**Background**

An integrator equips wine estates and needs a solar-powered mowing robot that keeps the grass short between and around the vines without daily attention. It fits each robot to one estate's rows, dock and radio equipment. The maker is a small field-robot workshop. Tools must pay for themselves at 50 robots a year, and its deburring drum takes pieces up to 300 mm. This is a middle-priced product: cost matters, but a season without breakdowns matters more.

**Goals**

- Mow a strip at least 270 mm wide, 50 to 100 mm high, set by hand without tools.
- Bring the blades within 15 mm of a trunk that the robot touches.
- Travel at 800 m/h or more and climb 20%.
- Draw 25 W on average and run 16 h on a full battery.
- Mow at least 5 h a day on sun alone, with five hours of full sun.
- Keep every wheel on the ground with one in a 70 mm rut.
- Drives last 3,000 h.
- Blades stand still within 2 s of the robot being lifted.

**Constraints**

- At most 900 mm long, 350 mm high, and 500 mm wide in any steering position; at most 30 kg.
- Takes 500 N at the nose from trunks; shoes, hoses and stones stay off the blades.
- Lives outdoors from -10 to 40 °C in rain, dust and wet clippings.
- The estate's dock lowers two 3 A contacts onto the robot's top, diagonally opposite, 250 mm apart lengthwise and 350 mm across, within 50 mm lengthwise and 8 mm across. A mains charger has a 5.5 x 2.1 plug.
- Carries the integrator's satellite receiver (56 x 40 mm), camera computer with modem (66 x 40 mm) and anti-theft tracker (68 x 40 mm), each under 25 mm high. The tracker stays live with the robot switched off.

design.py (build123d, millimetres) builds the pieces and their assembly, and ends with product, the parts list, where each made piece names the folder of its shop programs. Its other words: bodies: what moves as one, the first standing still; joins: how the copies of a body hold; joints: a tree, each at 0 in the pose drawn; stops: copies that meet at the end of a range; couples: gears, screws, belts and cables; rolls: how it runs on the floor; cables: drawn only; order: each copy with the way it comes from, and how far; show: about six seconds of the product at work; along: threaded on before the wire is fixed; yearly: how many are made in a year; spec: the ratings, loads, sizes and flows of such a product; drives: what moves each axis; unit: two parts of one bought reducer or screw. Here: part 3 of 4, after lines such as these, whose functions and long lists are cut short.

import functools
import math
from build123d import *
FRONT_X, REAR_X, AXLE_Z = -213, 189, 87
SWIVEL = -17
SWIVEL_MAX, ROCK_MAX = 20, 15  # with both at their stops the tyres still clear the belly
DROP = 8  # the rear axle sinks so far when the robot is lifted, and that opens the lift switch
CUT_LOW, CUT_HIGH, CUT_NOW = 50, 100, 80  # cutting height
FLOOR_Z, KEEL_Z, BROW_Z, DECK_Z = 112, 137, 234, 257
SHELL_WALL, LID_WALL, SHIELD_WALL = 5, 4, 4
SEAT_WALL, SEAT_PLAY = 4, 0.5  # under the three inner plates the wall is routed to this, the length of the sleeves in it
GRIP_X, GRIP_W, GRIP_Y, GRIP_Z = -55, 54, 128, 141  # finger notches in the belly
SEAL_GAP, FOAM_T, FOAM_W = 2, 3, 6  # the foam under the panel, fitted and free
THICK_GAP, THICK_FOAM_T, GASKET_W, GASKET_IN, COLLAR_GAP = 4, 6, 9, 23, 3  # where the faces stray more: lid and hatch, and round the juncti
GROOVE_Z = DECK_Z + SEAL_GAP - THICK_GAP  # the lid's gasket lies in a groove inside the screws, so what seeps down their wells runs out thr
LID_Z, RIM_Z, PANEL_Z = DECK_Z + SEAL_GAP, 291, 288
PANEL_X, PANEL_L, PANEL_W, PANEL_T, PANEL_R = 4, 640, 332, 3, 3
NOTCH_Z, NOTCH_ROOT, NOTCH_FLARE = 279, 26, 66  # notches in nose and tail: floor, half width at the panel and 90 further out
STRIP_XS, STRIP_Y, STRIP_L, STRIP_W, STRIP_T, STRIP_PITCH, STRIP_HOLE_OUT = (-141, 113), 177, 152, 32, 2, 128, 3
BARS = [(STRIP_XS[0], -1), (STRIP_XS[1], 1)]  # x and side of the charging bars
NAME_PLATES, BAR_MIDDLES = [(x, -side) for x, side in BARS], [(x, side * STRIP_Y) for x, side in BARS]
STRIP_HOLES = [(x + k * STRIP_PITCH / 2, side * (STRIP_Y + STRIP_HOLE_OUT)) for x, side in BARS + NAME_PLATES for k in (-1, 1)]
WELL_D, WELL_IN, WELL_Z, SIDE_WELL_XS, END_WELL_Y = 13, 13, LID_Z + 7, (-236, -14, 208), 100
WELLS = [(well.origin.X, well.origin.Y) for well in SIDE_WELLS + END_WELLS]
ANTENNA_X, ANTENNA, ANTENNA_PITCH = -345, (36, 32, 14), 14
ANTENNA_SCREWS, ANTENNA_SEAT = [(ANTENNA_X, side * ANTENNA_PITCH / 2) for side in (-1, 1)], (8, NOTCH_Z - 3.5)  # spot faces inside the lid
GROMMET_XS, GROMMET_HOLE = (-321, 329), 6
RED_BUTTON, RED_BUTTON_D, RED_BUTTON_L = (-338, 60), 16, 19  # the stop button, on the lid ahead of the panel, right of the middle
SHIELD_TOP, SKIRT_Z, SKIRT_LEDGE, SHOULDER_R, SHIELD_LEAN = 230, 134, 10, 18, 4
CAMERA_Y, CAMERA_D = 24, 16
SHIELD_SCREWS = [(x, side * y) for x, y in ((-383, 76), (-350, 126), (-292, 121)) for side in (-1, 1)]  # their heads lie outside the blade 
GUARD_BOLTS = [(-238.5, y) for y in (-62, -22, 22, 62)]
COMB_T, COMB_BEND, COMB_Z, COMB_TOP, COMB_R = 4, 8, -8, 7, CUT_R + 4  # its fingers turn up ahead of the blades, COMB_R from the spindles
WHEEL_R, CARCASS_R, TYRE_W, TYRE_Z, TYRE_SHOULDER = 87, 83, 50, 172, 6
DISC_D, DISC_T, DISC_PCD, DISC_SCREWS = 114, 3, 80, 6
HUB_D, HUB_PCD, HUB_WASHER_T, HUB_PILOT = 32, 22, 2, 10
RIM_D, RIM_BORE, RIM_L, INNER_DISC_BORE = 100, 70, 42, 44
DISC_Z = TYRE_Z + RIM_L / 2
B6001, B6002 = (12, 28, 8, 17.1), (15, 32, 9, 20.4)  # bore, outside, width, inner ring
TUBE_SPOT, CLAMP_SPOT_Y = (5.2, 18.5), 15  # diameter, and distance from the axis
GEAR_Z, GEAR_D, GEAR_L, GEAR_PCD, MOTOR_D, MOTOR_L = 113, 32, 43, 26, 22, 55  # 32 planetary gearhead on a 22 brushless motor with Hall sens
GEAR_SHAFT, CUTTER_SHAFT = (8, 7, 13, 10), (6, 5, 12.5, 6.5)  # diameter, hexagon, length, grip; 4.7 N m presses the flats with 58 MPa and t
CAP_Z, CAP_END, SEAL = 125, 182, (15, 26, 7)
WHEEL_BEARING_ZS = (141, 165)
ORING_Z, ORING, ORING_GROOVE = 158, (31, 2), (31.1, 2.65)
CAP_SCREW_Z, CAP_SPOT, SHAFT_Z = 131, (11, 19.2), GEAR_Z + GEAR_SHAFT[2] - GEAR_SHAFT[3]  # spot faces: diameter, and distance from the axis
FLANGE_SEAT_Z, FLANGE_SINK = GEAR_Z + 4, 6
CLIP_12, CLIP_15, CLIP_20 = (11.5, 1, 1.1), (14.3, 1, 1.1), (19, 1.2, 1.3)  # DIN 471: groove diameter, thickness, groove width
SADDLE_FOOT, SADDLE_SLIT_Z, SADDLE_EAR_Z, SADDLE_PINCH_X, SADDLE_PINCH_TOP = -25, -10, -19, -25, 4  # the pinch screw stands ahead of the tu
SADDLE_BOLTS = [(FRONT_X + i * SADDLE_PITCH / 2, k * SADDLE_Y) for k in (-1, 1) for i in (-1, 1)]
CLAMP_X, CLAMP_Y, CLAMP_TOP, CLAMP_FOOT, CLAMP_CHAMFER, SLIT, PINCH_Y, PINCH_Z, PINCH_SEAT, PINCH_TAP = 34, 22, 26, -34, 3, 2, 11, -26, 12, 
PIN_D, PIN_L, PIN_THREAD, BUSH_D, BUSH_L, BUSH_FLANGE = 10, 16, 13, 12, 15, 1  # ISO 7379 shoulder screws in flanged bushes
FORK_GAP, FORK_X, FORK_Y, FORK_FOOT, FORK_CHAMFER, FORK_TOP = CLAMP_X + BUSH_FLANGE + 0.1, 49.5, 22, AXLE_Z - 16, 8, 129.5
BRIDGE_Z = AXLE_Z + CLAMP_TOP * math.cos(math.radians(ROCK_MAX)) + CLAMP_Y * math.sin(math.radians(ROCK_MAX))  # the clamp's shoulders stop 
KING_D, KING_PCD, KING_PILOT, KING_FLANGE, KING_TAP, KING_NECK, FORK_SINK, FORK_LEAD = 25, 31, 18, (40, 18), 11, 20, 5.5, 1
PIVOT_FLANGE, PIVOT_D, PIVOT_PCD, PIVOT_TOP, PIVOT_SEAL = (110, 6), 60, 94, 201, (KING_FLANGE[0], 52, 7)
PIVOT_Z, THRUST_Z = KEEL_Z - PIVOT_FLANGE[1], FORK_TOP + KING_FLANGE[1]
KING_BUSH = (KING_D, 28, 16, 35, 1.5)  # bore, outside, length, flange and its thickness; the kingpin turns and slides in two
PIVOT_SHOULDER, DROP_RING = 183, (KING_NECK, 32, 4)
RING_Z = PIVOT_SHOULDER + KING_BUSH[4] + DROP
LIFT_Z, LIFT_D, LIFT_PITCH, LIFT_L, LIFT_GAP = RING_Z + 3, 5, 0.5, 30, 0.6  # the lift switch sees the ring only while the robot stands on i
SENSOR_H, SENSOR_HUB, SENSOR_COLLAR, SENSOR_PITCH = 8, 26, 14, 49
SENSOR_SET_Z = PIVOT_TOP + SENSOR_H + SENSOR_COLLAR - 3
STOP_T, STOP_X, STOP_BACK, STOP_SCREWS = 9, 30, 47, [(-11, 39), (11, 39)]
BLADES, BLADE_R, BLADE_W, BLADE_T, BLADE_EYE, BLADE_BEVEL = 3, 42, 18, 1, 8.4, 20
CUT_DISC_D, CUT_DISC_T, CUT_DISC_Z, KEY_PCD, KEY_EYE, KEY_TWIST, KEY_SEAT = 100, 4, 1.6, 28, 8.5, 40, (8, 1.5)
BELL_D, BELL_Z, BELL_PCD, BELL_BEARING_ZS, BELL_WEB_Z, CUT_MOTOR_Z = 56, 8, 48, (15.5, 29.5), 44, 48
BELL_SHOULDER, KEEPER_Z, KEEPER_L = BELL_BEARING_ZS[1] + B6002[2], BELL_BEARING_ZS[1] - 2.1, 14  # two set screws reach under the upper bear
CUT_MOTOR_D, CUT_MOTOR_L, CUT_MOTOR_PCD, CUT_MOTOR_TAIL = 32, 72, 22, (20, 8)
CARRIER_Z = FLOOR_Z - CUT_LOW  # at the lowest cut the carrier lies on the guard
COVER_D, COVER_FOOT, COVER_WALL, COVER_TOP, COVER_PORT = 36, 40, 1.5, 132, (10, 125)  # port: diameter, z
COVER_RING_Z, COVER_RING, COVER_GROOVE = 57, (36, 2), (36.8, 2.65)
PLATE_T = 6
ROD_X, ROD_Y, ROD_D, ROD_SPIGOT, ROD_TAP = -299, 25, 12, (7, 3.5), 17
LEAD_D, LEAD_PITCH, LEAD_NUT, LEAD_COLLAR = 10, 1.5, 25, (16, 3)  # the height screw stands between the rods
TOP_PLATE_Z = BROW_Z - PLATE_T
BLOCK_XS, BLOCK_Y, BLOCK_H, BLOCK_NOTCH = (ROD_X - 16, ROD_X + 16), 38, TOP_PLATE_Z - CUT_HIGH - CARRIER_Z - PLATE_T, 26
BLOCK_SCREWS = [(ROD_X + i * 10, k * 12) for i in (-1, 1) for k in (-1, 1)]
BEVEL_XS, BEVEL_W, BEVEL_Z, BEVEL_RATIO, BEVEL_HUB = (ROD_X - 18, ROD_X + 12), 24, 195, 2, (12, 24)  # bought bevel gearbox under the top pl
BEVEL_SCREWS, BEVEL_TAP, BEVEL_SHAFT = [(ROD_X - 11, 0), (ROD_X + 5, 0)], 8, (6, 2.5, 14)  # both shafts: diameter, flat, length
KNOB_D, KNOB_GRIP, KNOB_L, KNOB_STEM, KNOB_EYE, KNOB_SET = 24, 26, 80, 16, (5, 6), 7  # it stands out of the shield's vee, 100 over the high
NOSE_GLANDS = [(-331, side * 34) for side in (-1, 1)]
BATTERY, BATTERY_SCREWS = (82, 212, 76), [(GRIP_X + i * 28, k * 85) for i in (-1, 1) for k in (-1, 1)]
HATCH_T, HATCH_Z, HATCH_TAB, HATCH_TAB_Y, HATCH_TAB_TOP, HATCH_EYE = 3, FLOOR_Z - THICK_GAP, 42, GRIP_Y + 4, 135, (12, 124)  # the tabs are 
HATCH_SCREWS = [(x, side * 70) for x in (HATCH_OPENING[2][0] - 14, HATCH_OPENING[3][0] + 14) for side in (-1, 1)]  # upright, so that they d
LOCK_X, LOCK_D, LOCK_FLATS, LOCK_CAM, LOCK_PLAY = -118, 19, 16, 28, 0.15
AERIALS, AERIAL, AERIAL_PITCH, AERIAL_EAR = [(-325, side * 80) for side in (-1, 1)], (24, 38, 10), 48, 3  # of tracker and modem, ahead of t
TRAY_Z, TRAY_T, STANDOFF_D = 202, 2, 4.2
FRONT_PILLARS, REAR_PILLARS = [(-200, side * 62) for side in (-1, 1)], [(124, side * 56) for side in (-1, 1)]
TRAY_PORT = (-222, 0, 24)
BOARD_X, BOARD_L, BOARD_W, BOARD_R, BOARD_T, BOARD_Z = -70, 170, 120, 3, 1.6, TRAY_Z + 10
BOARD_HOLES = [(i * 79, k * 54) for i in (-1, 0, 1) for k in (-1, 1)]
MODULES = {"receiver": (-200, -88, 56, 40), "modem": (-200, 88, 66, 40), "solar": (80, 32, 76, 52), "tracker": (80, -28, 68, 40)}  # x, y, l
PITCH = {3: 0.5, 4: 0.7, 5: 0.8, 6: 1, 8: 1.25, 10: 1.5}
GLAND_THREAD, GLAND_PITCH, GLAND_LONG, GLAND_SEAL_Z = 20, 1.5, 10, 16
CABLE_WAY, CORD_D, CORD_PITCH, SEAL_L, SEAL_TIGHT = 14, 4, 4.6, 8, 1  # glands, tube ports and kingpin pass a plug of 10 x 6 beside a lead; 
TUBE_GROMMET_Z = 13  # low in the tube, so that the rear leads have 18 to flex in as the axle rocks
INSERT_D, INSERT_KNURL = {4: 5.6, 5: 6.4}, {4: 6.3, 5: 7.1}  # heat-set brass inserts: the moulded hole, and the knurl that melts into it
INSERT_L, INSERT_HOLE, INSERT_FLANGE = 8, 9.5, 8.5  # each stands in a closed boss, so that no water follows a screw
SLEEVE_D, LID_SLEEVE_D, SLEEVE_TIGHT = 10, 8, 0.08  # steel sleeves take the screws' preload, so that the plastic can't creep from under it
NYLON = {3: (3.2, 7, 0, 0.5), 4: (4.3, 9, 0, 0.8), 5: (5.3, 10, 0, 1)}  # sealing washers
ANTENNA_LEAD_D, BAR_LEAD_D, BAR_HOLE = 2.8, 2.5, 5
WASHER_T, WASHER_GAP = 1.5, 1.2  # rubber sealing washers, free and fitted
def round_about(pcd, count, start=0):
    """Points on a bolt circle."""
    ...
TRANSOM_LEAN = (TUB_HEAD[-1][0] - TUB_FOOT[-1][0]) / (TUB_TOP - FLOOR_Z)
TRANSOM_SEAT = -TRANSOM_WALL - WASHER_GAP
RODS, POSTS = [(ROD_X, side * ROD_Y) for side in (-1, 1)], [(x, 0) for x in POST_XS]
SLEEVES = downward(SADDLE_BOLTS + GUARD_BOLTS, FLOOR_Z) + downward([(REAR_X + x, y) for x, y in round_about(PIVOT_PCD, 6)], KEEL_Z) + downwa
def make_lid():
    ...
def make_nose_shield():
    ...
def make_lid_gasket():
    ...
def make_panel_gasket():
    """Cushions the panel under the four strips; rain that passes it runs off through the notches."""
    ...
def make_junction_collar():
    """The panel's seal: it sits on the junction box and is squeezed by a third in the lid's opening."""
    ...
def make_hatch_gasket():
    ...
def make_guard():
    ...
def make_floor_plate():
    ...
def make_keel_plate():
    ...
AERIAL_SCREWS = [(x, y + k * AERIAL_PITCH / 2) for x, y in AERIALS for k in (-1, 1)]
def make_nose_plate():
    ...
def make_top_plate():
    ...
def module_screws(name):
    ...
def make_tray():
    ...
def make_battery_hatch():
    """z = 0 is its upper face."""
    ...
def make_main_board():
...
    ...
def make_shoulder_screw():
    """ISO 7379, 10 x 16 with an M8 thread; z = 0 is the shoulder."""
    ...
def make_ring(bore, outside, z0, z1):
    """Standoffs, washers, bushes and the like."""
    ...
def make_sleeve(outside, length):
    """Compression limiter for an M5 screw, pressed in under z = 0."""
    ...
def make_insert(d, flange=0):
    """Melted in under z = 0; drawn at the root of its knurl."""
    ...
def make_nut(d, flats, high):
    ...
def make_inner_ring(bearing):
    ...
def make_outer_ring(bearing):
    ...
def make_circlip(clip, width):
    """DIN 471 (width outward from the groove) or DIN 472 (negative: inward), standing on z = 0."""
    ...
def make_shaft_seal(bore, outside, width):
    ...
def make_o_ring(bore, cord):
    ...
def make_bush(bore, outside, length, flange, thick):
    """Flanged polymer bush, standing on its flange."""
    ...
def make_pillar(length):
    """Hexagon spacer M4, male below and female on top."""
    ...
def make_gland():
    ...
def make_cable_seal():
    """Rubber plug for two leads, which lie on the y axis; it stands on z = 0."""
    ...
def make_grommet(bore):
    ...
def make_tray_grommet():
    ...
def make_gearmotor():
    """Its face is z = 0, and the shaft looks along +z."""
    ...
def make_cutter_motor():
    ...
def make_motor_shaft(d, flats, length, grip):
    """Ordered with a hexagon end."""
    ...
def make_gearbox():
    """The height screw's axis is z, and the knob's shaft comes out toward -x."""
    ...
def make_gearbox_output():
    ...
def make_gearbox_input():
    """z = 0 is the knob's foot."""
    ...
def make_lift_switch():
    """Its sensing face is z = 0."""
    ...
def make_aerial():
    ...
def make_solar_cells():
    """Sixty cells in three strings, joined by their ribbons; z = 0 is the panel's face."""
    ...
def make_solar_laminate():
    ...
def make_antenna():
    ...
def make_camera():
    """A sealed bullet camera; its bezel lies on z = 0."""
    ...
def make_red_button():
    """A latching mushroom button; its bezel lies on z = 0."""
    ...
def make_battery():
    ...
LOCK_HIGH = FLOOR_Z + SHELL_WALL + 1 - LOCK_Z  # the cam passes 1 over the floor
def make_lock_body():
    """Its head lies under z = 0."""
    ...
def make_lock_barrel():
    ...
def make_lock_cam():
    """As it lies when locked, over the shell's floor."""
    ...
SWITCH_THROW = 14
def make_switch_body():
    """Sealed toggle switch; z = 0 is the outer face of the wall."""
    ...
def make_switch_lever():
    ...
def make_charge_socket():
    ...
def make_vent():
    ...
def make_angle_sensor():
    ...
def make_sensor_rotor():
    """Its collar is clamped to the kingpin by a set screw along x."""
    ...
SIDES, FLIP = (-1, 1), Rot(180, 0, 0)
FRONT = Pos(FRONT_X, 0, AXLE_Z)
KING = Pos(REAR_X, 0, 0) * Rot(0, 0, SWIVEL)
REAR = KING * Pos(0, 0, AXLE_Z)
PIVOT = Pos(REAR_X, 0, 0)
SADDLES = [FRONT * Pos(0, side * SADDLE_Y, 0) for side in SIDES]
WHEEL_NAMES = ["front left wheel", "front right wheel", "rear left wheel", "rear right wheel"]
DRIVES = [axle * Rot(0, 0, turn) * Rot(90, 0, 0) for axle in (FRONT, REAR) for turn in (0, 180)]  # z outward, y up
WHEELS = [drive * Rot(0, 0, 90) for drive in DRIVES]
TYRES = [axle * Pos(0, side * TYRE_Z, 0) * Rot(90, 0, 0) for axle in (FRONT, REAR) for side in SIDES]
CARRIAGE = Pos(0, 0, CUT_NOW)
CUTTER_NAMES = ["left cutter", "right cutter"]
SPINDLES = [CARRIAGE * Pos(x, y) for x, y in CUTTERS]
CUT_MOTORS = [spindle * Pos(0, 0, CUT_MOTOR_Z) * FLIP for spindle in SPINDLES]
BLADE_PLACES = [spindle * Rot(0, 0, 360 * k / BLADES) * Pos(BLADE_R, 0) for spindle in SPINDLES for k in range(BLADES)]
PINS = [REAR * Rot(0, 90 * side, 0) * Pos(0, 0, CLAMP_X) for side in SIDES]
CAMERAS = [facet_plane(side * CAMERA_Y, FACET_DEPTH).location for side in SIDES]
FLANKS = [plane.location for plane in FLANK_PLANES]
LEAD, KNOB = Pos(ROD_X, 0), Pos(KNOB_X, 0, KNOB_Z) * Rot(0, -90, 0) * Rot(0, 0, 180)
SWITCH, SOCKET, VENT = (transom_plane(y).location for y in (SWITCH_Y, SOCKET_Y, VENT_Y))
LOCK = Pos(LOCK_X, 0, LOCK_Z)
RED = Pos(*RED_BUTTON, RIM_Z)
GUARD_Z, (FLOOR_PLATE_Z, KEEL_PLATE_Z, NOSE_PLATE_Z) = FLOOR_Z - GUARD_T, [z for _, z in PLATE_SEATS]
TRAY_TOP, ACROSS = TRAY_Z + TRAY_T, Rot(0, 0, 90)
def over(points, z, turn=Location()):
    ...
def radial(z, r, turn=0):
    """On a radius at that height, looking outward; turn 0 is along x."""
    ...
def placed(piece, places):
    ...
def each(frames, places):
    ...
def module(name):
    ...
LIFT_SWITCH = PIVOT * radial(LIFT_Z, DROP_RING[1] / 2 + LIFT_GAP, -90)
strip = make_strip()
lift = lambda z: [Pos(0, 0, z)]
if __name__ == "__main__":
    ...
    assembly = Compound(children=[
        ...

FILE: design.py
        *placed(make_insert(5, THICK_GAP), over(HATCH_SCREWS, FLOOR_Z, FLIP)),  # Hatch insert
        *placed(make_insert(4), FLANKS + over(STRIP_HOLES, PANEL_Z) + over(SHIELD_SCREWS, FLOOR_Z, FLIP)),  # Insert M4
        *placed(make_button_screw(4, 6), FLANKS),  # Flank screw
        *placed(make_sleeve(SLEEVE_D, SEAT_WALL), [plane.location for plane in SLEEVES]),  # Sleeve
        Pos(0, 0, GROOVE_Z) * make_lid_gasket(),  # Lid gasket-1
        Pos() * make_lid(),  # Lid-1
        *placed(make_sleeve(LID_SLEEVE_D, WELL_Z - LID_Z), over(WELLS, WELL_Z)),  # Lid sleeve
        *placed(make_ring(*NYLON[5]), over(WELLS, WELL_Z)),  # Lid washer
        *placed(make_button_screw(5, 16), over(WELLS, WELL_Z + NYLON[5][3])),  # Lid screw
        Pos(PANEL_X, 0, PANEL_Z - PANEL_T - FOAM_T) * make_panel_gasket(),  # Panel gasket-1
        Pos(0, 0, PANEL_Z) * make_solar_laminate(),  # Solar laminate-1
        Pos(0, 0, PANEL_Z) * make_solar_cells(),  # Solar cells-1
        Pos(0, 0, PANEL_Z - PANEL_T - THICK_FOAM_T) * make_junction_collar(),  # Junction collar-1
        *[Pos(x, side * STRIP_Y, PANEL_Z) * Rot(0, 0, 90 - 90 * side) * strip for x, side in BARS],  # Charging bar
        *[Pos(x, side * STRIP_Y, PANEL_Z) * Rot(0, 0, 90 - 90 * side) * strip for x, side in NAME_PLATES],  # Name plate
        *placed(make_button_screw(4, 8), over(STRIP_HOLES, PANEL_Z + STRIP_T)),  # Strip screw
        Pos(ANTENNA_X, 0, NOTCH_Z) * make_antenna(),  # Antenna-1
        *placed(make_ring(*NYLON[3]), over(ANTENNA_SCREWS, ANTENNA_SEAT[1], FLIP)),  # Antenna washer
        *placed(make_cap_screw(3, 8), over(ANTENNA_SCREWS, ANTENNA_SEAT[1] - NYLON[3][3], FLIP)),  # Antenna screw
        Pos(GROMMET_XS[0], 0, NOTCH_Z) * make_grommet(ANTENNA_LEAD_D),  # Grommet-1
        Pos(GROMMET_XS[1], 0, NOTCH_Z) * make_grommet(0),  # Blanking plug-1
        RED * make_red_button(),  # Stop button-1
        RED * Pos(0, 0, -LID_WALL - WASHER_GAP / 2) * make_ring(RED_BUTTON_D, 21, -WASHER_T / 2, WASHER_T / 2),  # Button washer-1
        RED * Pos(0, 0, -LID_WALL - WASHER_GAP - 4) * make_nut(RED_BUTTON_D, 20, 4),  # Button nut-1
        *placed(make_ring(BAR_LEAD_D, BAR_HOLE + 0.4, -LID_WALL, -1), over(BAR_MIDDLES, PANEL_Z)),  # Bar grommet
        SWITCH * make_switch_body(),  # Main switch-1
        SWITCH * Pos(0, 0, 3) * Rot(-SWITCH_THROW, 0, 0) * make_switch_lever(),  # Switch lever-1
        SOCKET * make_charge_socket(),  # Charging socket-1
        VENT * make_vent(),  # Vent-1

        *placed(make_nut(12, 18, 6), [SWITCH] + each([SOCKET, VENT], lift(TRANSOM_SEAT - 6))),  # Panel nut
        *placed(make_ring(12, 18, -WASHER_T / 2, WASHER_T / 2), each([SWITCH, SOCKET, VENT], lift(TRANSOM_SEAT + WASHER_GAP / 2))),  # Panel washer
        Pos(0, 0, FLOOR_PLATE_Z) * make_floor_plate(),  # Floor plate-1
        Pos(0, 0, KEEL_PLATE_Z) * make_keel_plate(),  # Keel plate-1
        Pos(0, 0, NOSE_PLATE_Z) * make_nose_plate(),  # Nose plate-1
        *placed(make_gland(), over(NOSE_GLANDS, BROW_Z, FLIP) + [Pos(FRONT_X, 0, FLOOR_PLATE_Z + PLATE_T)]),  # Gland
        *placed(make_cable_seal(), over(NOSE_GLANDS, BROW_Z - GLAND_SEAL_Z, FLIP) + over([(FRONT_X, 0)], FLOOR_PLATE_Z + PLATE_T + GLAND_SEAL_Z, ACROSS)),  # Gland seal
        *placed(make_aerial(), over(AERIALS, NOSE_PLATE_Z + PLATE_T)),  # Aerial
        *placed(make_button_screw(3, 8), over(AERIAL_SCREWS, NOSE_PLATE_Z + PLATE_T + AERIAL_EAR)),  # Aerial screw

        Pos(0, 0, GUARD_Z) * make_guard(),  # Guard-1
        *placed(make_button_screw(5, 16), over(GUARD_BOLTS + RODS, GUARD_Z, FLIP)),  # Guard screw
        Pos() * make_nose_shield(),  # Nose shield-1
        *placed(make_button_screw(4, 10), over(SHIELD_SCREWS, GUARD_Z, FLIP)),  # Shield screw
        *placed(make_camera(), CAMERAS),  # Camera
        *placed(make_nut(CAMERA_D, 20, 4), each(CAMERAS, lift(-SHIELD_WALL - WASHER_GAP - 4))),  # Camera nut
        *placed(make_ring(CAMERA_D, 21, -WASHER_T / 2, WASHER_T / 2), each(CAMERAS, lift(-SHIELD_WALL - WASHER_GAP / 2))),  # Camera washer
        *placed(make_guide_rod(), over(RODS, FLOOR_Z)),  # Guide rod
        Pos(0, 0, TOP_PLATE_Z) * make_top_plate(),  # Top plate-1
        *placed(make_button_screw(5, 25), over(RODS, NOSE_PLATE_Z + PLATE_T)),  # Rod screw
        LEAD * make_height_screw(),  # Height screw-1
        LEAD * make_gearbox(),  # Gearbox-1
        LEAD * make_gearbox_output(),  # Gearbox output-1
        KNOB * make_gearbox_input(),  # Gearbox input-1
        *placed(make_countersunk_screw(4, 12), over(BEVEL_SCREWS, BROW_Z)),  # Gearbox screw
        KNOB * Pos(0, 0, -0.65) * make_ring(6.4, 12, 0, 0.5),  # Wave washer-1
        KNOB * make_height_knob(),  # Height knob-1
        KNOB * radial(KNOB_SET, BEVEL_SHAFT[1] + 5) * make_set_screw(4, 5),  # Knob set screw-1
        CARRIAGE * Pos(0, 0, CARRIER_Z) * make_carrier(),  # Carrier-1
        CARRIAGE * Pos(0, 0, CARRIER_Z + PLATE_T) * make_slide_block(),  # Slide block-1
        *placed(make_countersunk_screw(5, 20), each([CARRIAGE], over(BLOCK_SCREWS, CARRIER_Z, FLIP))),  # Block screw
        *placed(make_comb_post(), each([CARRIAGE], over(POSTS, 0))),  # Comb post
        CARRIAGE * Pos(0, 0, COMB_Z) * make_comb(),  # Comb-1
        *placed(make_button_screw(6, 16), each([CARRIAGE], over(POSTS, CARRIER_Z + PLATE_T) + over(POSTS, COMB_Z - COMB_T, FLIP))),  # Post screw
        *placed(make_bell(), SPINDLES),  # Bell
        *placed(make_cap_screw(4, 14), each(SPINDLES, over(round_about(BELL_PCD, 4, 45), CARRIER_Z + PLATE_T))),  # Bell screw
        *placed(make_set_screw(4, KEEPER_L), each(SPINDLES, [radial(KEEPER_Z, BELL_D / 2, turn) for turn in (0, 180)])),  # Bearing keeper
        *placed(make_motor_cover(), SPINDLES),  # Motor cover
        *placed(make_o_ring(*COVER_RING), each(SPINDLES, lift(COVER_RING_Z))),  # Cover O-ring
        *placed(make_ring(CORD_D, COVER_PORT[0] + 0.4, 0, 5), each(SPINDLES, [radial(COVER_PORT[1], COVER_D / 2 - 3)])),  # Cover grommet
        *placed(make_cutter_motor(), CUT_MOTORS),  # Cutter motor
        *placed(make_motor_shaft(*CUTTER_SHAFT), CUT_MOTORS),  # Cutter motor shaft
        *placed(make_cap_screw(3, 8), each(SPINDLES, over(round_about(CUT_MOTOR_PCD, 4, 45), BELL_WEB_Z, FLIP))),  # Cutter motor screw
        *placed(make_outer_ring(B6002), each(SPINDLES, [Pos(0, 0, z) for z in BELL_BEARING_ZS])),  # Cutter bearing outer
        *placed(make_inner_ring(B6002), each(SPINDLES, [Pos(0, 0, z) for z in BELL_BEARING_ZS])),  # Cutter bearing inner
        *placed(make_hub_spacer(), SPINDLES),  # Hub spacer
        *placed(make_cutter_hub(), SPINDLES),  # Cutter hub
        *placed(make_circlip(CLIP_15, 2.2), each(SPINDLES, lift(BELL_SHOULDER))),  # Hub circlip
        *placed(make_blade_disc(), each(SPINDLES, lift(CUT_DISC_Z))),  # Blade disc
        *placed(make_button_screw(4, 10), each(SPINDLES, over(round_about(KEY_PCD, BLADES, 60), CUT_DISC_Z + KEY_SEAT[1], FLIP))),  # Keyhole screw
        *placed(make_blade(), BLADE_PLACES),  # Blade
        *placed(make_blade_washer(), BLADE_PLACES),  # Blade washer
        *placed(make_button_screw(4, 8), each(BLADE_PLACES, [Pos(0, 0, BLADE_WASHER_Z) * FLIP])),  # Blade screw

        *placed(make_axle_tube(), DRIVES[::2]),  # Axle tube
        *placed(make_cable_seal(), each([FRONT, REAR], over([(0, 0)], TUBE_GROMMET_Z, ACROSS))),  # Tube grommet
        *placed(make_saddle(), SADDLES),  # Saddle
        *placed(make_cap_screw(5, 20), over(SADDLE_BOLTS, FLOOR_PLATE_Z + PLATE_T)),  # Saddle screw
        *placed(make_cap_screw(5, 20), each(SADDLES, over([(SADDLE_PINCH_X, 0)], SADDLE_EAR_Z, FLIP))),  # Saddle pinch screw
        *placed(make_set_screw(5, 12), each([*SADDLES, REAR * Pos(0, CLAMP_SPOT_Y)], [radial(0, TUBE_SPOT[1] + 12)])),  # Locating screw
        *placed(make_end_cap(), DRIVES),  # End cap
        *placed(make_o_ring(*ORING), each(DRIVES, lift(ORING_Z))),  # Cap O-ring
        *placed(make_shaft_seal(*SEAL), each(DRIVES, lift(CAP_END - SEAL[2]))),  # Shaft seal
        *placed(make_outer_ring(B6001), each(DRIVES, [Pos(0, 0, z) for z in WHEEL_BEARING_ZS])),  # Wheel bearing outer
        *placed(make_inner_ring(B6001), each(DRIVES, [Pos(0, 0, z) for z in WHEEL_BEARING_ZS])),  # Wheel bearing inner
        *placed(make_bearing_spacer(), each(DRIVES, lift(WHEEL_BEARING_ZS[0] + B6001[2]))),  # Bearing spacer
        *placed(make_wheel_shaft(), DRIVES),  # Wheel shaft
        *placed(make_circlip(CLIP_12, 1.9), each(DRIVES, lift(WHEEL_BEARING_ZS[0] - CLIP_12[1]))),  # Shaft circlip
        *placed(make_motor_flange(), DRIVES),  # Motor flange
        *placed(make_gearmotor(), each(DRIVES, lift(GEAR_Z))),  # Gearmotor
        *placed(make_motor_shaft(*GEAR_SHAFT), each(DRIVES, lift(GEAR_Z))),  # Gearmotor shaft
        *placed(make_cap_screw(3, 8), each(DRIVES, over(round_about(GEAR_PCD, 4, 45), FLANGE_SEAT_Z))),  # Gearmotor screw
        *placed(make_ring(*NYLON[5]), each(DRIVES, [radial(CAP_SCREW_Z, CAP_SPOT[1], turn) for turn in (0, 180)])),  # Cap washer
        *placed(make_button_screw(5, 12), each(DRIVES, [radial(CAP_SCREW_Z, CAP_SPOT[1] + NYLON[5][3], turn) for turn in (0, 180)])),  # Cap screw
        *placed(make_tyre(), TYRES),  # Tyre
        *placed(make_rim(), each(WHEELS, lift(TYRE_Z))),  # Rim
        *placed(make_outer_disc(), each(WHEELS, lift(DISC_Z))),  # Outer disc
        *placed(make_inner_disc(), each(WHEELS, lift(DISC_Z - RIM_L - DISC_T))),  # Inner disc
        *placed(make_button_screw(4, 12), each(WHEELS, over(round_about(DISC_PCD, DISC_SCREWS), DISC_Z + DISC_T) + over(round_about(DISC_PCD, DISC_SCREWS), DISC_Z - RIM_L - DISC_T, FLIP))),  # Disc screw
        *placed(make_hub_washer(), each(WHEELS, lift(DISC_Z + DISC_T))),  # Hub washer
        *placed(make_button_screw(4, 12), each(WHEELS, over(round_about(HUB_PCD, 4), SHAFT_END))),  # Hub screw

        PIVOT * make_pivot_housing(),  # Pivot housing-1
        *placed(make_button_screw(5, 16), each([PIVOT], over(round_about(PIVOT_PCD, 6), KEEL_PLATE_Z + PLATE_T))),  # Pivot screw
        *placed(make_bush(*KING_BUSH), [PIVOT * Pos(0, 0, THRUST_Z), PIVOT * Pos(0, 0, PIVOT_SHOULDER + KING_BUSH[4]) * FLIP]),  # Pivot bush
        PIVOT * Pos(0, 0, PIVOT_Z + PIVOT_SEAL[2]) * FLIP * make_shaft_seal(*PIVOT_SEAL),  # Pivot seal-1
        LIFT_SWITCH * make_lift_switch(),  # Lift switch-1
        KING * make_kingpin(),  # Kingpin-1
        KING * make_ring(*DROP_RING[:2], RING_Z, KING_CLIP_Z),  # Drop ring-1
        KING * Pos(0, 0, KING_CLIP_Z) * make_circlip(CLIP_20, 2.6),  # Kingpin circlip-1
        PIVOT * Pos(0, 0, PIVOT_TOP) * make_angle_sensor(),  # Angle sensor-1
        KING * make_sensor_rotor(),  # Sensor rotor-1
        KING * radial(SENSOR_SET_Z, KING_NECK / 2 + 3) * make_set_screw(3, 3),  # Rotor set screw-1
        KING * Pos(0, 0, KING_TOP - SEAL_L) * make_cable_seal(),  # Kingpin seal-1
        *placed(make_cap_screw(3, 16), each([PIVOT], over(round_about(SENSOR_PITCH, 2), PIVOT_TOP + SENSOR_H))),  # Sensor screw
        PIVOT * Pos(0, 0, PIVOT_Z - STOP_T) * make_swivel_stop(),  # Swivel stop-1
        *placed(make_countersunk_screw(5, 14), each([PIVOT], over(STOP_SCREWS, PIVOT_Z - STOP_T, FLIP))),  # Stop screw
        KING * make_fork(),  # Fork-1
        *placed(make_cap_screw(5, 16), each([KING], over(round_about(KING_PCD, 4, 45), BRIDGE_Z + FORK_SINK, FLIP))),  # Fork screw
        *placed(make_bush(PIN_D, BUSH_D, BUSH_L, 18, BUSH_FLANGE), each(PINS, lift(FORK_GAP - CLAMP_X - BUSH_FLANGE))),  # Rocking bush
        REAR * make_axle_clamp(),  # Axle clamp-1
        *placed(make_shoulder_screw(), PINS),  # Rocking pin
        *placed(make_cap_screw(5, 25), [REAR * Pos(0, side * PINCH_Y, 0) * radial(PINCH_Z, PINCH_SEAT) for side in SIDES]),  # Pinch screw

        Pos(0, 0, HATCH_Z) * make_battery_hatch(),  # Battery hatch-1
        Pos(0, 0, HATCH_Z) * make_hatch_gasket(),  # Hatch gasket-1
        *placed(make_button_screw(5, 12), over(HATCH_SCREWS, HATCH_Z - HATCH_T, FLIP)),  # Hatch screw
        Pos(GRIP_X, 0, HATCH_Z) * make_battery(),  # Battery-1
        *placed(make_ring(*NYLON[4]), over(BATTERY_SCREWS, HATCH_Z - HATCH_T, FLIP)),  # Battery washer
        *placed(make_button_screw(4, 10), over(BATTERY_SCREWS, HATCH_Z - HATCH_T - NYLON[4][3], FLIP)),  # Battery screw
        LOCK * make_lock_body(),  # Lock body-1
        LOCK * make_lock_barrel(),  # Lock barrel-1
        LOCK * Pos(0, 0, WASHER_GAP / 2) * make_ring(LOCK_D, 23, -WASHER_T / 2, WASHER_T / 2),  # Lock gasket-1
        Pos(LOCK_X, 0, HATCH_Z) * make_nut(LOCK_D, 22, 4),  # Lock nut-1
        LOCK * Pos(0, 0, LOCK_HIGH) * make_lock_cam(),  # Lock cam-1
        LOCK * Pos(0, 0, LOCK_HIGH + 2) * make_button_screw(4, 6),  # Cam screw-1
        *placed(make_pillar(TRAY_Z - FLOOR_PLATE_Z - PLATE_T), over(FRONT_PILLARS, FLOOR_PLATE_Z + PLATE_T)),  # Long pillar
        *placed(make_pillar(TRAY_Z - KEEL_PLATE_Z - PLATE_T), over(REAR_PILLARS, KEEL_PLATE_Z + PLATE_T)),  # Short pillar
        Pos(0, 0, TRAY_Z) * make_tray(),  # Tray-1
        Pos(*TRAY_PORT[:2], TRAY_Z) * make_tray_grommet(),  # Tray grommet-1
        *placed(make_button_screw(4, 8), over(FRONT_PILLARS + REAR_PILLARS, TRAY_TOP)),  # Tray screw
        *placed(make_ring(3, STANDOFF_D, 0, BOARD_Z - TRAY_Z), each([Pos(BOARD_X, 0)], over(BOARD_HOLES, TRAY_Z))),  # Standoff
        Pos(BOARD_X, 0, BOARD_Z) * make_main_board(),  # Main board-1
        *placed(make_button_screw(3, 6), each([Pos(BOARD_X, 0)], over(BOARD_HOLES, BOARD_Z + BOARD_T))),  # Board screw
        module("receiver"),  # Receiver-1
        module("modem"),  # Modem-1
        module("solar"),  # Solar charger-1
        module("tracker"),  # Tracker-1
        *placed(make_button_screw(3, 6), over([p for name in MODULES for p in module_screws(name)], TRAY_Z, FLIP)),  # Module screw
    ])


# ---- The product
def at(place, x=0, y=0, z=0):
    return [round(v, 3) for v in (place * Pos(x, y, z)).position]


def way(place, x=0, y=0, z=0):
    return [round(v, 5) for v in ((place * Pos(x, y, z)).position - place.position).normalized()]


def some(name, count, group=0):
    """The names of count copies; group picks the next so many."""
    return [f"{name}-{group * count + k + 1}" for k in range(count)]


def one(name, k):
    return f"{name}-{k + 1}"


def put(copies, source=None, travel=30, **more):
    return {"put": [copies] if isinstance(copies, str) else copies, **({"from": source, "travel": travel} if source else {}), **more}


def made(name, material, finish, **more):
    return {name: {"folder": name.lower().replace(" ", "_"), "material": material, "finish": finish, **more}}


def bought(names, what, finish="stainless steel", **more):
    return {name: {"bought": what, "finish": finish, **more} for name in names.split(", ")}


def thread(male, d, pitch, z0, z1, x=0, y=0):
    return {"male": male, "d": d, "pitch": pitch, "from": [x, y, z0], "to": [x, y, z1]}


def tapped_m3(points, depth):
    return [thread(False, 3, 0.5, 0, depth, x, y) for x, y in points]


def module_threads(name):
    return tapped_m3([(x - MODULES[name][0], 0) for x, _ in module_screws(name)], 6)


ABOVE, BELOW = [0, 0, 1], [0, 0, -1]
BAR, SHEET, STAINLESS, TURNED_STEEL = "aluminium 6061-T6", "aluminium 5052-H32", "stainless steel 304", "stainless steel 303"
BRASS, YELLOW, BLACK, WHITE = "brass CW617N", "#ffd800 plastic", "black plastic", "white plastic"
GEARMOTOR = "brushless DC gearmotor 24 V 20 W, 22 mm three-phase motor with Hall sensors as encoder, 32 mm planetary gearhead 318:1, 8 mm shaft with a 7 hexagon"
CUTTER_MOTOR = "brushless DC motor 24 V 70 W, 32 mm, 4200 rpm, three-phase with Hall sensors, shaft with a 5 hexagon"
BEVEL = "sealed bevel gearbox 2:1, 24 mm, 2 N m, with a 6 shaft and a hollow output"
PANEL = "solar panel 30 V 31 W, 60 cells, 640 x 332"
SENSOR = "through-shaft magnetic angle sensor 5 V, sealed, 20 bore"
TOGGLE = "sealed toggle switch 28 V 15 A, M12x1"
CAM_LOCK = "cam lock 19 with key"
PIECES = {
    **made("Shell", "HDPE", YELLOW), **made("Lid", "HDPE", YELLOW), **made("Nose shield", "HDPE", "#1c1c1e plastic"),
    **made("Lid gasket", "foam", "yellow foam"), **made("Panel gasket", "foam", "black foam"), **made("Hatch gasket", "foam", "black foam"), **made("Junction collar", "foam", "black foam"),
    **made("Charging bar", STAINLESS, "stainless steel"), **made("Name plate", STAINLESS, "#e6b422 paint"),
    **made("Guard", BAR, "aluminium"), **made("Floor plate", BAR, "aluminium"), **made("Keel plate", BAR, "aluminium"), **made("Nose plate", BAR, "aluminium"),
    **made("Top plate", BAR, "aluminium"), **made("Tray", SHEET, "aluminium"), **made("Battery hatch", SHEET, "aluminium"), **made("Main board", "FR4", "green"),
    **made("Tyre", "rubber NR", "#2b2c2e rubber"), **made("Rim", BAR, "aluminium"), **made("Outer disc", BAR, "#98958b paint"), **made("Inner disc", BAR, "aluminium"),
    **made("Hub washer", STAINLESS, "stainless steel"), **made("Axle tube", BAR, "aluminium"), **made("End cap", BAR, "aluminium"), **made("Motor flange", BAR, "aluminium"),
    **made("Bearing spacer", BAR, "aluminium"), **made("Wheel shaft", TURNED_STEEL, "stainless steel"), **made("Saddle", BAR, "aluminium"),
    **made("Axle clamp", BAR, "aluminium"), **made("Fork", BAR, "aluminium"), **made("Kingpin", TURNED_STEEL, "stainless steel"), **made("Pivot housing", BAR, "aluminium"),
    **made("Swivel stop", "acetal (POM)", BLACK), **made("Carrier", BAR, "aluminium"),
    **made("Slide block", "acetal (POM)", BLACK, threads=[thread(False, LEAD_D, LEAD_PITCH, 0, LEAD_NUT, ROD_X)]),
    **made("Guide rod", TURNED_STEEL, "stainless steel"), **made("Comb", "structural steel S355", "#26272a paint"), **made("Comb post", TURNED_STEEL, "stainless steel"),
    **made("Motor cover", BAR, "aluminium"), **made("Hub spacer", BAR, "aluminium"),
    **made("Height screw", TURNED_STEEL, "stainless steel", threads=[thread(True, LEAD_D, LEAD_PITCH, *LEAD_THREAD)]),
    **made("Height knob", BAR, "black aluminium"), **made("Bell", BAR, "aluminium"), **made("Cutter hub", BAR, "aluminium"), **made("Blade disc", BAR, "aluminium"),
    **made("Blade", "stainless steel 420", "stainless steel"), **made("Blade washer", TURNED_STEEL, "stainless steel"),

    **{name: {"bought": f"heat-set insert M{d} x {INSERT_L}, {INSERT_KNURL[d]} over its knurl" + f", with a {gap} flange" * bool(gap), "finish": "brass", "material": BRASS,
              "threads": [thread(False, d, PITCH[d], gap, -INSERT_L)]}
       for name, d, gap in (("Insert M4", 4, 0), ("Lid insert", 5, SEAL_GAP), ("Hatch insert", 5, THICK_GAP))},  # the flange sets the gasket's squeeze
    **bought("Sleeve", "compression limiter M5, 10 x 4", material=STAINLESS), **bought("Lid sleeve", "compression limiter M5, 8 x 7", material=STAINLESS), **bought("Lid washer", "ISO7089 M5"),
    **bought("Antenna washer", "NYLON M3", WHITE), **bought("Battery washer", "NYLON M4", WHITE), **bought("Cap washer", "NYLON M5", WHITE), **bought("Standoff", "STANDOFF M3x10"),
    **bought("Board screw, Module screw", "ISO7380 M3x6"), **bought("Aerial screw", "ISO7380 M3x8"), **bought("Flank screw, Cam screw", "ISO7380 M4x6"),
    **bought("Strip screw, Blade screw, Tray screw", "ISO7380 M4x8"), **bought("Shield screw, Keyhole screw, Battery screw", "ISO7380 M4x10"), **bought("Disc screw, Hub screw", "ISO7380 M4x12"),
    **bought("Post screw", "ISO7380 M6x16"), **bought("Cap screw, Hatch screw", "ISO7380 M5x12"), **bought("Lid screw, Guard screw, Pivot screw", "ISO7380 M5x16"), **bought("Rod screw", "ISO7380 M5x25"),
    **bought("Antenna screw, Cutter motor screw, Gearmotor screw", "ISO4762 M3x8"), **bought("Sensor screw", "ISO4762 M3x16"), **bought("Bell screw", "ISO4762 M4x14"),
    **bought("Fork screw", "ISO4762 M5x16"), **bought("Saddle screw, Saddle pinch screw", "ISO4762 M5x20"), **bought("Pinch screw", "ISO4762 M5x25"),
    **bought("Gearbox screw", "ISO10642 M4x12"), **bought("Stop screw", "ISO10642 M5x14"), **bought("Block screw", "ISO10642 M5x20"),
    **bought("Rotor set screw", "ISO4026 M3x3"), **bought("Knob set screw", "ISO4026 M4x5"), **bought("Bearing keeper", "ISO4026 M4x14"), **bought("Locating screw", "ISO4026 M5x12"),
    **bought("Panel nut", "ISO4035 M12x1"), **bought("Wave washer", "DIN137 M6"), **bought("Cap O-ring", "ORING 31x2", "black rubber"), **bought("Cover O-ring", "ORING 36x2", "black rubber"),
    **bought("Gland", "cable gland M20x1.5, 14 bore", "grey plastic", material="PA6", threads=[thread(True, GLAND_THREAD, GLAND_PITCH, 0, -GLAND_LONG)]),
    **bought("Wheel bearing outer, Wheel bearing inner", "BEARING 6001"),  # with two rubber seals
    **bought("Cutter bearing outer, Cutter bearing inner", "BEARING 6002, sealed 2RSL"),  # low-friction lips: plain contact seals would take half of the motor's torque
    **bought("Shaft circlip", "circlip DIN 471 12x1", material="stainless spring steel 301", flexible=True), **bought("Kingpin circlip", "circlip DIN 471 20x1.2", material="stainless spring steel 301", flexible=True),
    **bought("Hub circlip", "circlip DIN 471 15x1", material="stainless spring steel 301", flexible=True), **bought("Drop ring", "washer DIN 1440 20x32x4", "zinc steel", material="mild steel S235"),
    **bought("Shaft seal", "radial shaft seal 15x26x7", "black rubber", material="rubber NBR", grams=5), **bought("Pivot seal", "radial shaft seal 40x52x7", "black rubber", material="rubber NBR", grams=12),
    **bought("Panel washer", "sealing washer 12x18x1.5", "black rubber", material="rubber EPDM"), **bought("Camera washer, Button washer", "sealing washer 16x21x1.5", "black rubber", material="rubber EPDM"),
    **bought("Gland seal, Kingpin seal, Tube grommet", "split sealing insert 14, for two leads of 4", "black rubber", material="rubber EPDM"),
    **bought("Cover grommet", "split grommet for a 10 hole and a 4 lead", "black rubber", material="rubber EPDM"),
    **bought("Lock gasket", "sealing washer 19x23x1.5", "black rubber", material="rubber EPDM"), **bought("Grommet", "grommet for a 6 hole and a 2.8 lead", "black rubber", material="rubber EPDM"),
    **bought("Blanking plug", "blind grommet for a 6 hole", "black rubber", material="rubber EPDM"), **bought("Bar grommet", "sealing sleeve for a 5 hole and a 2.5 lead", "black rubber", material="rubber EPDM"),
    **bought("Tray grommet", "open grommet for a 24 hole", "black rubber", material="rubber EPDM"),
    **bought("Pivot bush", "flanged polymer plain bush 25x28x16", "dark grey plastic", material="acetal (POM)"),
    **bought("Rocking bush", "flanged polymer plain bush 10x12x15", "dark grey plastic", material="acetal (POM)"),
    **bought("Rocking pin", "shoulder screw ISO 7379 10x16, M8", material=STAINLESS, threads=[thread(True, 8, 1.25, 0, -PIN_THREAD)]),
    **bought("Long pillar", "hexagon spacer M4x80, male and female", material=STAINLESS, threads=[thread(True, 4, 0.7, 0, 1 - PLATE_T), thread(False, 4, 0.7, 80, 70)]),
    **bought("Short pillar", "hexagon spacer M4x55, male and female", material=STAINLESS, threads=[thread(True, 4, 0.7, 0, 1 - PLATE_T), thread(False, 4, 0.7, 55, 45)]),
    **bought("Stop button", "sealed latching red stop button 16 mm, short body, two opening contacts 24 V 1 A, M16x1", "red plastic", grams=20, threads=[thread(True, RED_BUTTON_D, 1, 0, 1 - RED_BUTTON_L)]),
    **bought("Camera nut, Button nut", "lock nut M16x1", material=STAINLESS, threads=[thread(False, CAMERA_D, 1, 0, 4)]),
    **bought("Lock nut", "lock nut M19x1", material=STAINLESS, threads=[thread(False, LOCK_D, 1, 0, 4)]),
    **bought("Gearmotor", GEARMOTOR, "steel", grams=310, threads=tapped_m3(round_about(GEAR_PCD, 4, 45), -6)), **bought("Gearmotor shaft", GEARMOTOR, "steel", grams=7),
    **bought("Cutter motor", CUTTER_MOTOR, "steel", grams=315, threads=tapped_m3(round_about(CUT_MOTOR_PCD, 4, 45), -6)), **bought("Cutter motor shaft", CUTTER_MOTOR, "steel", grams=7),
    **bought("Gearbox", BEVEL, "aluminium", grams=55, threads=[thread(False, 4, 0.7, TOP_PLATE_Z, TOP_PLATE_Z - BEVEL_TAP, x - ROD_X, y) for x, y in BEVEL_SCREWS]),
    **bought("Gearbox output", BEVEL, "steel", grams=18), **bought("Gearbox input", BEVEL, "steel", grams=6),
    **bought("Lift switch", "sealed inductive proximity switch M5x0.5, 1.5 mm, PNP make, 10 to 30 V 0.2 A", grams=5, threads=[thread(True, LIFT_D, LIFT_PITCH, 0, LIFT_L)]),  # ISO 261 fine thread
    **bought("Aerial", "low-profile cellular and satellite aerial, screw mount", BLACK, grams=15),
    **bought("Solar laminate", PANEL, "#eef2f8 plastic", grams=1150), **bought("Solar cells", PANEL, "#1f3052 plastic", grams=90),
    **bought("Antenna", "dual-band satellite antenna 3 V, screw mount", "#25272e plastic", grams=40, threads=tapped_m3([(0, side * ANTENNA_PITCH / 2) for side in SIDES], 6)),
    **bought("Camera", "sealed USB colour camera 5 V 0.5 W, M16x1", BLACK, grams=25, threads=[thread(True, CAMERA_D, 1, 0, -23)]),
    **bought("Battery", "lithium-ion battery pack 6S7P 21.6 V 24.5 Ah 530 Wh with protection board, thermistor and fuse", "blue plastic", grams=2700,  # in a hard case with four tapped bosses; charged to 24 V it gives 420 Wh
             threads=[thread(False, 4, 0.7, 0, 7, x - GRIP_X, y) for x, y in BATTERY_SCREWS]),
    **bought("Lock body", CAM_LOCK, "chrome", grams=20, threads=[thread(True, LOCK_D, 1, 0, LOCK_HIGH - 0.2)]),
    **bought("Lock barrel", CAM_LOCK, "chrome", grams=12, threads=[thread(False, 4, 0.7, LOCK_HIGH + 1.8, LOCK_HIGH - 5.5)]),
    **bought("Lock cam", "straight cam 28 with a 7 square hole", material=STAINLESS),
    **bought("Main switch", TOGGLE, BLACK, grams=25, threads=[thread(True, 12, 1, TRANSOM_SEAT, 8)]), **bought("Switch lever", TOGGLE, "chrome", grams=2),
    **bought("Charging socket", "sealed DC socket 5.5x2.1, 30 V 5 A, M12x1", BLACK, grams=10, threads=[thread(True, 12, 1, 0, -17)]),
    **bought("Vent", "membrane vent plug M12x1", BLACK, grams=4, threads=[thread(True, 12, 1, 0, -14)]),
    **bought("Angle sensor", SENSOR, BLACK, grams=18), **bought("Sensor rotor", SENSOR, "grey plastic", material="PA6-GF30", grams=4,
                                                                threads=[{**thread(False, 3, 0.5, 0, 0), "from": [SENSOR_HUB / 2, 0, SENSOR_SET_Z], "to": [KING_NECK / 2, 0, SENSOR_SET_Z]}]),
    **bought("Receiver", "dual-frequency RTK satellite receiver module 5 V 0.6 W", "green plastic", grams=25, threads=module_threads("receiver")),
    **bought("Modem", "camera computer with cellular modem and two USB ports, 5 V 2.5 W", "aluminium", grams=70, threads=module_threads("modem")),
    **bought("Solar charger", "MPPT solar charge controller, 45 V in, 24 V 2 A out, for six lithium-ion cells", "aluminium", grams=110, threads=module_threads("solar")),
    **bought("Tracker", "satellite tracker with its own protected battery, 9 to 30 V 0.2 W", BLACK, grams=85, threads=module_threads("tracker")),
}

def turning_with_wheel(k):
    return [*[one(name, k) for name in ("Tyre", "Rim", "Outer disc", "Inner disc", "Hub washer", "Wheel shaft", "Shaft circlip", "Bearing spacer", "Gearmotor shaft")],
            *some("Wheel bearing inner", 2, k), *some("Disc screw", 2 * DISC_SCREWS, k), *some("Hub screw", 4, k)]


def fixed_in_tube(k):
    return [*[one(name, k) for name in ("End cap", "Cap O-ring", "Shaft seal", "Motor flange", "Gearmotor")],
            *some("Wheel bearing outer", 2, k), *some("Gearmotor screw", 4, k), *some("Cap washer", 2, k), *some("Cap screw", 2, k)]


BODIES = {
    "frame": ["Shell-1"],
    "fork": ["Fork-1", "Kingpin-1", "Drop ring-1", "Kingpin circlip-1", "Kingpin seal-1", "Sensor rotor-1", "Rotor set screw-1", *some("Fork screw", 4), *some("Rocking bush", 2)],
    "rear axle": ["Axle tube-2", "Tube grommet-2", "Axle clamp-1", "Locating screw-3", *some("Rocking pin", 2), *some("Pinch screw", 2), *fixed_in_tube(2), *fixed_in_tube(3)],
    **{name: turning_with_wheel(k) for k, name in enumerate(WHEEL_NAMES)},
    "height knob": ["Height knob-1", "Knob set screw-1", "Gearbox input-1"],
    "height screw": ["Height screw-1", "Gearbox output-1"],
    "carriage": ["Carrier-1", "Slide block-1", "Comb-1", *some("Bell screw", 8), *some("Cutter motor screw", 8),
                 *[copy for name in ("Block screw", "Post screw", "Cutter bearing outer", "Bearing keeper") for copy in some(name, 4)],
                 *[copy for name in ("Comb post", "Bell", "Cutter motor", "Motor cover", "Cover O-ring", "Cover grommet") for copy in some(name, 2)]],
    **{name: [*[one(piece, k) for piece in ("Cutter hub", "Cutter motor shaft", "Hub spacer", "Hub circlip", "Blade disc")], *some("Cutter bearing inner", 2, k),
              *[copy for piece in ("Keyhole screw", "Blade washer", "Blade screw") for copy in some(piece, BLADES, k)]] for k, name in enumerate(CUTTER_NAMES)},
    **{f"blade {k + 1}": [one("Blade", k)] for k in range(2 * BLADES)},
    "lock": ["Lock barrel-1", "Lock cam-1", "Cam screw-1"],
    "switch": ["Switch lever-1"],
}

INSERTS = {"Shell-1": some("Lid insert", len(WELLS)) + some("Hatch insert", len(HATCH_SCREWS)) + some("Insert M4", len(FLANKS)),
           "Lid-1": [one("Insert M4", len(FLANKS) + k) for k in range(len(STRIP_HOLES))],
           "Nose shield-1": [one("Insert M4", len(FLANKS) + len(STRIP_HOLES) + k) for k in range(len(SHIELD_SCREWS))]}

# Glue on a screw is thread locker. All other screws into metal have a medium locker too, but those of lid, hatch, comb and keyholes a nylon patch
# The three inner plates, their sleeves and screws are bedded on the shell in butyl sealant
JOINS = [
    *[[copy, host, "press"] for host, copies in INSERTS.items() for copy in copies],
    *[[copy, "Shell-1", "press"] for copy in some("Sleeve", len(SLEEVES))], *[[copy, "Lid-1", "press"] for copy in some("Lid sleeve", len(WELLS))],
    ["Grommet-1", "Lid-1", "snap"], ["Blanking plug-1", "Lid-1", "snap"], ["Tray grommet-1", "Tray-1", "snap"], *[[copy, "Lid-1", "press"] for copy in some("Bar grommet", 2)],
    ["Panel gasket-1", "Solar laminate-1", "glue"], ["Junction collar-1", "Solar laminate-1", "glue"], ["Hatch gasket-1", "Battery hatch-1", "glue"],
    *[[copy, "Tray-1", "press"] for copy in some("Standoff", len(BOARD_HOLES))],
    *[join for k in range(4) for join in (
        *[[copy, one("Wheel shaft", k), "glue"] for copy in some("Hub screw", 4, k)],
        *[[copy, one("Wheel shaft", k), "press"] for copy in some("Wheel bearing inner", 2, k)],
        [one("Shaft seal", k), one("End cap", k), "press"], [one("Shaft circlip", k), one("Wheel shaft", k), "snap"], [one("Tyre", k), one("Rim", k), "press"])],
    *[[copy, "Axle tube-1", "clamp"] for copy in some("Saddle", 2)], ["Axle clamp-1", "Axle tube-2", "clamp"],
    *[join for k in range(2) for join in (
        [one("Rocking pin", k), "Axle clamp-1", "glue"], [one("Pivot bush", k), "Pivot housing-1", "press"], [one("Rocking bush", k), "Fork-1", "press"],
        [one("Hub circlip", k), one("Cutter hub", k), "snap"], [one("Cover grommet", k), one("Motor cover", k), "press"])],
    *[join for k in range(4) for join in (
        [one("Cutter bearing inner", k), one("Cutter hub", k // 2), "press"], [one("Bearing keeper", k), one("Bell", k // 2), "glue"],
        [one("Cutter bearing outer", k), one("Bell", k // 2), "glue"])],  # a retaining compound that lets go under a puller
    *[[one("Blade screw", k), one("Blade disc", k // BLADES), "glue"] for k in range(2 * BLADES)],  # strong thread locker
    # the wheel bearings' outer rings slide into their seats, and are shut in by shoulder and flange
    ["Pivot seal-1", "Pivot housing-1", "press"], ["Lift switch-1", "Pivot housing-1", "glue"], ["Kingpin circlip-1", "Kingpin-1", "snap"], ["Knob set screw-1", "Height knob-1", "glue"],
    *[[seal, host, "press"] for seal, host in zip([*some("Gland seal", 3), "Kingpin seal-1", *some("Tube grommet", 2)], [*some("Gland", 3), "Kingpin-1", *some("Axle tube", 2)])],
]

TURNS = 360 / LEAD_PITCH / BEVEL_RATIO  # of the knob, in degrees a millimetre: 17 turns in all
JOINTS = [
    {"name": "swivel", "type": "turn-slide", "on": "frame", "moves": "fork", "at": at(KING, z=(THRUST_Z + PIVOT_SHOULDER) / 2), "axis": ABOVE,
     "range": {"turn": [-SWIVEL_MAX - SWIVEL, SWIVEL_MAX - SWIVEL], "slide": [-DROP, 0]}, "holds_by": "load"},  # free: the rear wheels' speeds steer it
    {"name": "rocking", "type": "hinge", "on": "fork", "moves": "rear axle", "at": at(REAR), "axis": way(REAR, x=1), "range": [-ROCK_MAX, ROCK_MAX], "holds_by": "load"},  # follows rough ground
    *[{"name": name, "type": "hinge", "on": "frame" if k < 2 else "rear axle", "moves": name, "at": at(TYRES[k]), "axis": way(TYRES[k], z=1)} for k, name in enumerate(WHEEL_NAMES)],
    {"name": "height knob", "type": "hinge", "on": "frame", "moves": "height knob", "at": at(KNOB, z=-KNOB_SET), "axis": way(KNOB, z=-1),
     "range": [(CUT_LOW - CUT_NOW) * TURNS, (CUT_HIGH - CUT_NOW) * TURNS], "holds_by": ["Wave washer-1", "Height knob-1"]},
    {"name": "height screw", "type": "hinge", "on": "frame", "moves": "height screw", "at": at(LEAD, z=BEVEL_Z), "axis": BELOW},
    {"name": "cutting height", "type": "slide", "on": "frame", "moves": "carriage", "at": [ROD_X, 0, CUT_NOW + CARRIER_Z + PLATE_T + BLOCK_H / 2], "axis": ABOVE, "range": [CUT_LOW - CUT_NOW, CUT_HIGH - CUT_NOW]},
    *[{"name": name, "type": "hinge", "on": "carriage", "moves": name, "at": at(SPINDLES[k], z=KEEPER_Z), "axis": ABOVE} for k, name in enumerate(CUTTER_NAMES)],
    *[{"name": f"blade {k + 1}", "type": "hinge", "on": CUTTER_NAMES[k // BLADES], "moves": f"blade {k + 1}", "at": at(place, z=BLADE_T / 2), "axis": ABOVE, "holds_by": "load"} for k, place in enumerate(BLADE_PLACES)],  # flung out as the disc spins
    {"name": "hatch lock", "type": "hinge", "on": "frame", "moves": "lock", "at": at(LOCK), "axis": ABOVE, "range": [0, 90], "holds_by": ["Lock body-1", "Lock barrel-1"]},
    {"name": "main switch", "type": "hinge", "on": "frame", "moves": "switch", "at": at(SWITCH, z=3), "axis": [0, 1, 0], "range": [0, 2 * SWITCH_THROW], "holds_by": ["Main switch-1", "Switch lever-1"]},
]


def cartridge(k):
    """End cap with bearings, seal and shaft, coupled to its gearmotor. The shaft is pressed in against a sleeve on the inboard inner ring."""
    out, inward = way(DRIVES[k], z=1), way(DRIVES[k], z=-1)
    bearing = lambda n: [one("Wheel bearing outer", 2 * k + n), one("Wheel bearing inner", 2 * k + n)]
    return [{"group": f"motor {k + 1}", "steps": [put(one("Motor flange", k)), put([one("Gearmotor", k), one("Gearmotor shaft", k)], inward), put(some("Gearmotor screw", 4, k), out, 40)]},
            {"group": f"drive {k + 1}", "steps": [
                put(one("End cap", k)), put(bearing(1), inward, 60), put(one("Bearing spacer", k), inward, 50), put(bearing(0), inward, 35), put(one("Shaft seal", k), out, 15),
                put(one("Wheel shaft", k), out, 75), put(one("Shaft circlip", k), inward, 35), put(one("Cap O-ring", k), inward, 50), put(f"@motor {k + 1}", inward, 35)]}]


def drives_into_tube(ks):
    return [step for k in ks for step in (put(f"@drive {k + 1}", way(DRIVES[k], z=1), 170),
                                         *[put(one(name, 2 * k + n), way(DRIVES[k], x=1 - 2 * n), 20) for n in range(2) for name in ("Cap washer", "Cap screw")])]


def wheel(k):
    out, inward = way(DRIVES[k], z=1), way(DRIVES[k], z=-1)
    return [{"group": f"wheel {k + 1}", "steps": [put(one("Rim", k)), put(one("Tyre", k), out, 60), put(one("Inner disc", k), inward), put(some("Disc screw", DISC_SCREWS, 2 * k + 1), inward),
                                                 put(one("Outer disc", k), out), put(some("Disc screw", DISC_SCREWS, 2 * k), out)]},
            put(f"@wheel {k + 1}", out, 70), put(one("Hub washer", k), out), put(some("Hub screw", 4, k), out)]


def spindle(k):
    """The bearings are pressed on the hub by their inner rings, and all slide into the bell."""
    bearing = lambda n: put([one("Cutter bearing outer", 2 * k + n), one("Cutter bearing inner", 2 * k + n)], ABOVE)
    return [{"group": f"hub {k + 1}", "steps": [put(one("Cutter hub", k)), bearing(0), put(one("Hub spacer", k), ABOVE), bearing(1), put(one("Hub circlip", k), ABOVE)]},
            {"group": f"cover {k + 1}", "steps": [put(one("Motor cover", k)), put(one("Cover O-ring", k), BELOW)]},
            {"group": f"spindle {k + 1}", "steps": [
                put(one("Bell", k)), put([one("Cutter motor", k), one("Cutter motor shaft", k)], ABOVE, 45), put(some("Cutter motor screw", 4, k), BELOW, 50), put(f"@hub {k + 1}", BELOW, 40),
                *[put(one("Bearing keeper", 2 * k + n), [1 - 2 * n, 0, 0], 20) for n in range(2)], put(f"@cover {k + 1}", ABOVE, 90)]}]


def blade_set(k):
    return [{"group": f"disc {k + 1}", "steps": [put(one("Blade disc", k)), *[put(some(name, BLADES, k), BELOW, 15) for name in ("Blade", "Blade washer", "Blade screw")]]},
            put(f"@disc {k + 1}", BELOW, 20), put(some("Keyhole screw", BLADES, k), BELOW, 20)]


INTO_TRANSOM = [[-30, 0, 30 * TRANSOM_LEAN], [-15, 0, 0], [0, 0, 90]]
INTO_SHIELD = [[35, 0, -35 * math.tan(math.radians(SHIELD_LEAN))], [0, 0, 70]]
ORDER = [
    put("Shell-1"), put(some("Lid insert", len(WELLS)), ABOVE, 15), put(some("Hatch insert", len(HATCH_SCREWS)) + some("Sleeve", len(SLEEVES)), BELOW, 15),
    *[put(one(name, k), way(place, z=1), 15) for k, place in enumerate(FLANKS) for name in ("Insert M4", "Flank screw")],
    {"group": "switch", "steps": [put(["Main switch-1", "Switch lever-1"]), put("Panel washer-1", way(SWITCH, z=1))]}, put("@switch", path=INTO_TRANSOM), put("Panel nut-1", way(SWITCH, z=1)),
    put(["Charging socket-1", "Vent-1"], way(SWITCH, z=1)), put(["Panel washer-2", "Panel washer-3"], path=INTO_TRANSOM), put(["Panel nut-2", "Panel nut-3"], path=INTO_TRANSOM),
    put(["Floor plate-1", "Keel plate-1", "Nose plate-1"], ABOVE, 150), put(some("Gland", 2), BELOW, 70), put("Gland-3", ABOVE, 150),
    put(some("Gland seal", 2), BELOW), put("Gland seal-3", ABOVE, 150), put(some("Aerial", 2), ABOVE), put(some("Aerial screw", 4), ABOVE),

    *spindle(0), *spindle(1),
    {"group": "carriage", "steps": [put("Carrier-1"), put("Slide block-1", ABOVE), put(some("Block screw", 4), BELOW), put(["@spindle 1"], BELOW, 80), put(["@spindle 2"], BELOW, 80), put(some("Bell screw", 8), ABOVE, 80),
                                    put(some("Cover grommet", 2), [1, 0, 0], 15), put(some("Comb post", 2), BELOW), put(some("Post screw", 2), ABOVE, 70), put("Height screw-1", BELOW, 110)]},
    {"group": "adjuster", "steps": [put(["Gearbox-1", "Gearbox output-1", "Gearbox input-1"]), put("Wave washer-1", way(KNOB, z=1)), put("Height knob-1", way(KNOB, z=1)), put("Knob set screw-1", BELOW, 15),
                                    put("Top plate-1", ABOVE), put(some("Gearbox screw", 2), ABOVE)]},
    {"group": "shield", "steps": [put("Nose shield-1"), put(INSERTS["Nose shield-1"], BELOW, 15), put(some("Camera", 2), way(CAMERAS[0], z=1), 40), put(some("Camera washer", 2), path=INTO_SHIELD), put(some("Camera nut", 2), path=INTO_SHIELD)]},
    {"group": "cutting block", "steps": [put("Guard-1"), put(some("Guide rod", 2), ABOVE), put(["Guard screw-5", "Guard screw-6"], BELOW), put("@carriage", ABOVE, 170), put("@adjuster", ABOVE, 40)]},

    *[step for k in range(4) for step in cartridge(k)],
    {"group": "front axle", "steps": [put("Axle tube-1"), put("Saddle-1", [0, -1, 0], 100), put("Saddle-2", [0, 1, 0], 100), put(some("Locating screw", 2), [1, 0, 0]),
                                      put(some("Saddle pinch screw", 2), BELOW), *drives_into_tube((0, 1)), put("Tube grommet-1", ABOVE)]},
    put("@front axle", BELOW, 50), put(some("Saddle screw", 4), ABOVE, 150),
    put("@cutting block", path=[[-6, 0, 0], [0, 0, -140]]), put(some("Guard screw", 4), BELOW, 60), put(some("Rod screw", 2), ABOVE, 45),
    put("@shield", [-1, 0, 0], 160), put(some("Shield screw", len(SHIELD_SCREWS)), BELOW),

    {"group": "rear axle", "steps": [put("Axle tube-2"), put("Axle clamp-1", way(REAR, y=1), 200), put("Locating screw-3", way(REAR, x=1)),
                                     put(some("Pinch screw", 2), way(REAR, x=1), 55), *drives_into_tube((2, 3)), put("Tube grommet-2", ABOVE)]},
    {"group": "fork", "steps": [put("Fork-1"), *[put(one("Rocking bush", k), path=[[20 * v for v in way(PINS[k], z=-1)], [0, 0, -40]]) for k in range(2)]]},
    {"group": "pivot", "steps": [
        put("Pivot housing-1"), put("Pivot bush-1", BELOW, 40), put("Pivot bush-2", ABOVE, 40), put("Pivot seal-1", BELOW, 15),
        put("Kingpin-1", BELOW, 100), put("Drop ring-1", ABOVE), put("Kingpin circlip-1", ABOVE), put(["Angle sensor-1", "Sensor rotor-1"], ABOVE), put("Rotor set screw-1", way(KING, x=1)),
        put(some("Sensor screw", 2), ABOVE), put("Kingpin seal-1", ABOVE),
        put("Swivel stop-1", BELOW), put(some("Stop screw", 2), BELOW), put("@fork", BELOW), put(some("Fork screw", 4), BELOW, 70)]},
    put("@pivot", BELOW, 110), put(some("Pivot screw", 6), ABOVE, 130), put("Lift switch-1", path=[[0, -16, 0], [0, 0, 80]]),
    put("@rear axle", BELOW, 60), *[put(one("Rocking pin", k), way(PINS[k], z=1), 40) for k in range(2)],

    {"group": "lock", "steps": [put(["Lock body-1", "Lock barrel-1"]), put("Lock gasket-1", ABOVE)]},
    {"group": "battery", "steps": [put("Battery hatch-1"), put("@lock", BELOW), put("Lock nut-1", ABOVE), put("Hatch gasket-1", ABOVE, 40), put("Battery-1", ABOVE, 40),
                                   put(some("Battery washer", 4), BELOW), put(some("Battery screw", 4), BELOW)]},
    put("@battery", BELOW, 100), put(some("Hatch screw", len(HATCH_SCREWS)), BELOW), put("Lock cam-1", ABOVE, 150), put("Cam screw-1", ABOVE, 150),
    put(some("Long pillar", 2) + some("Short pillar", 2), ABOVE, 150),
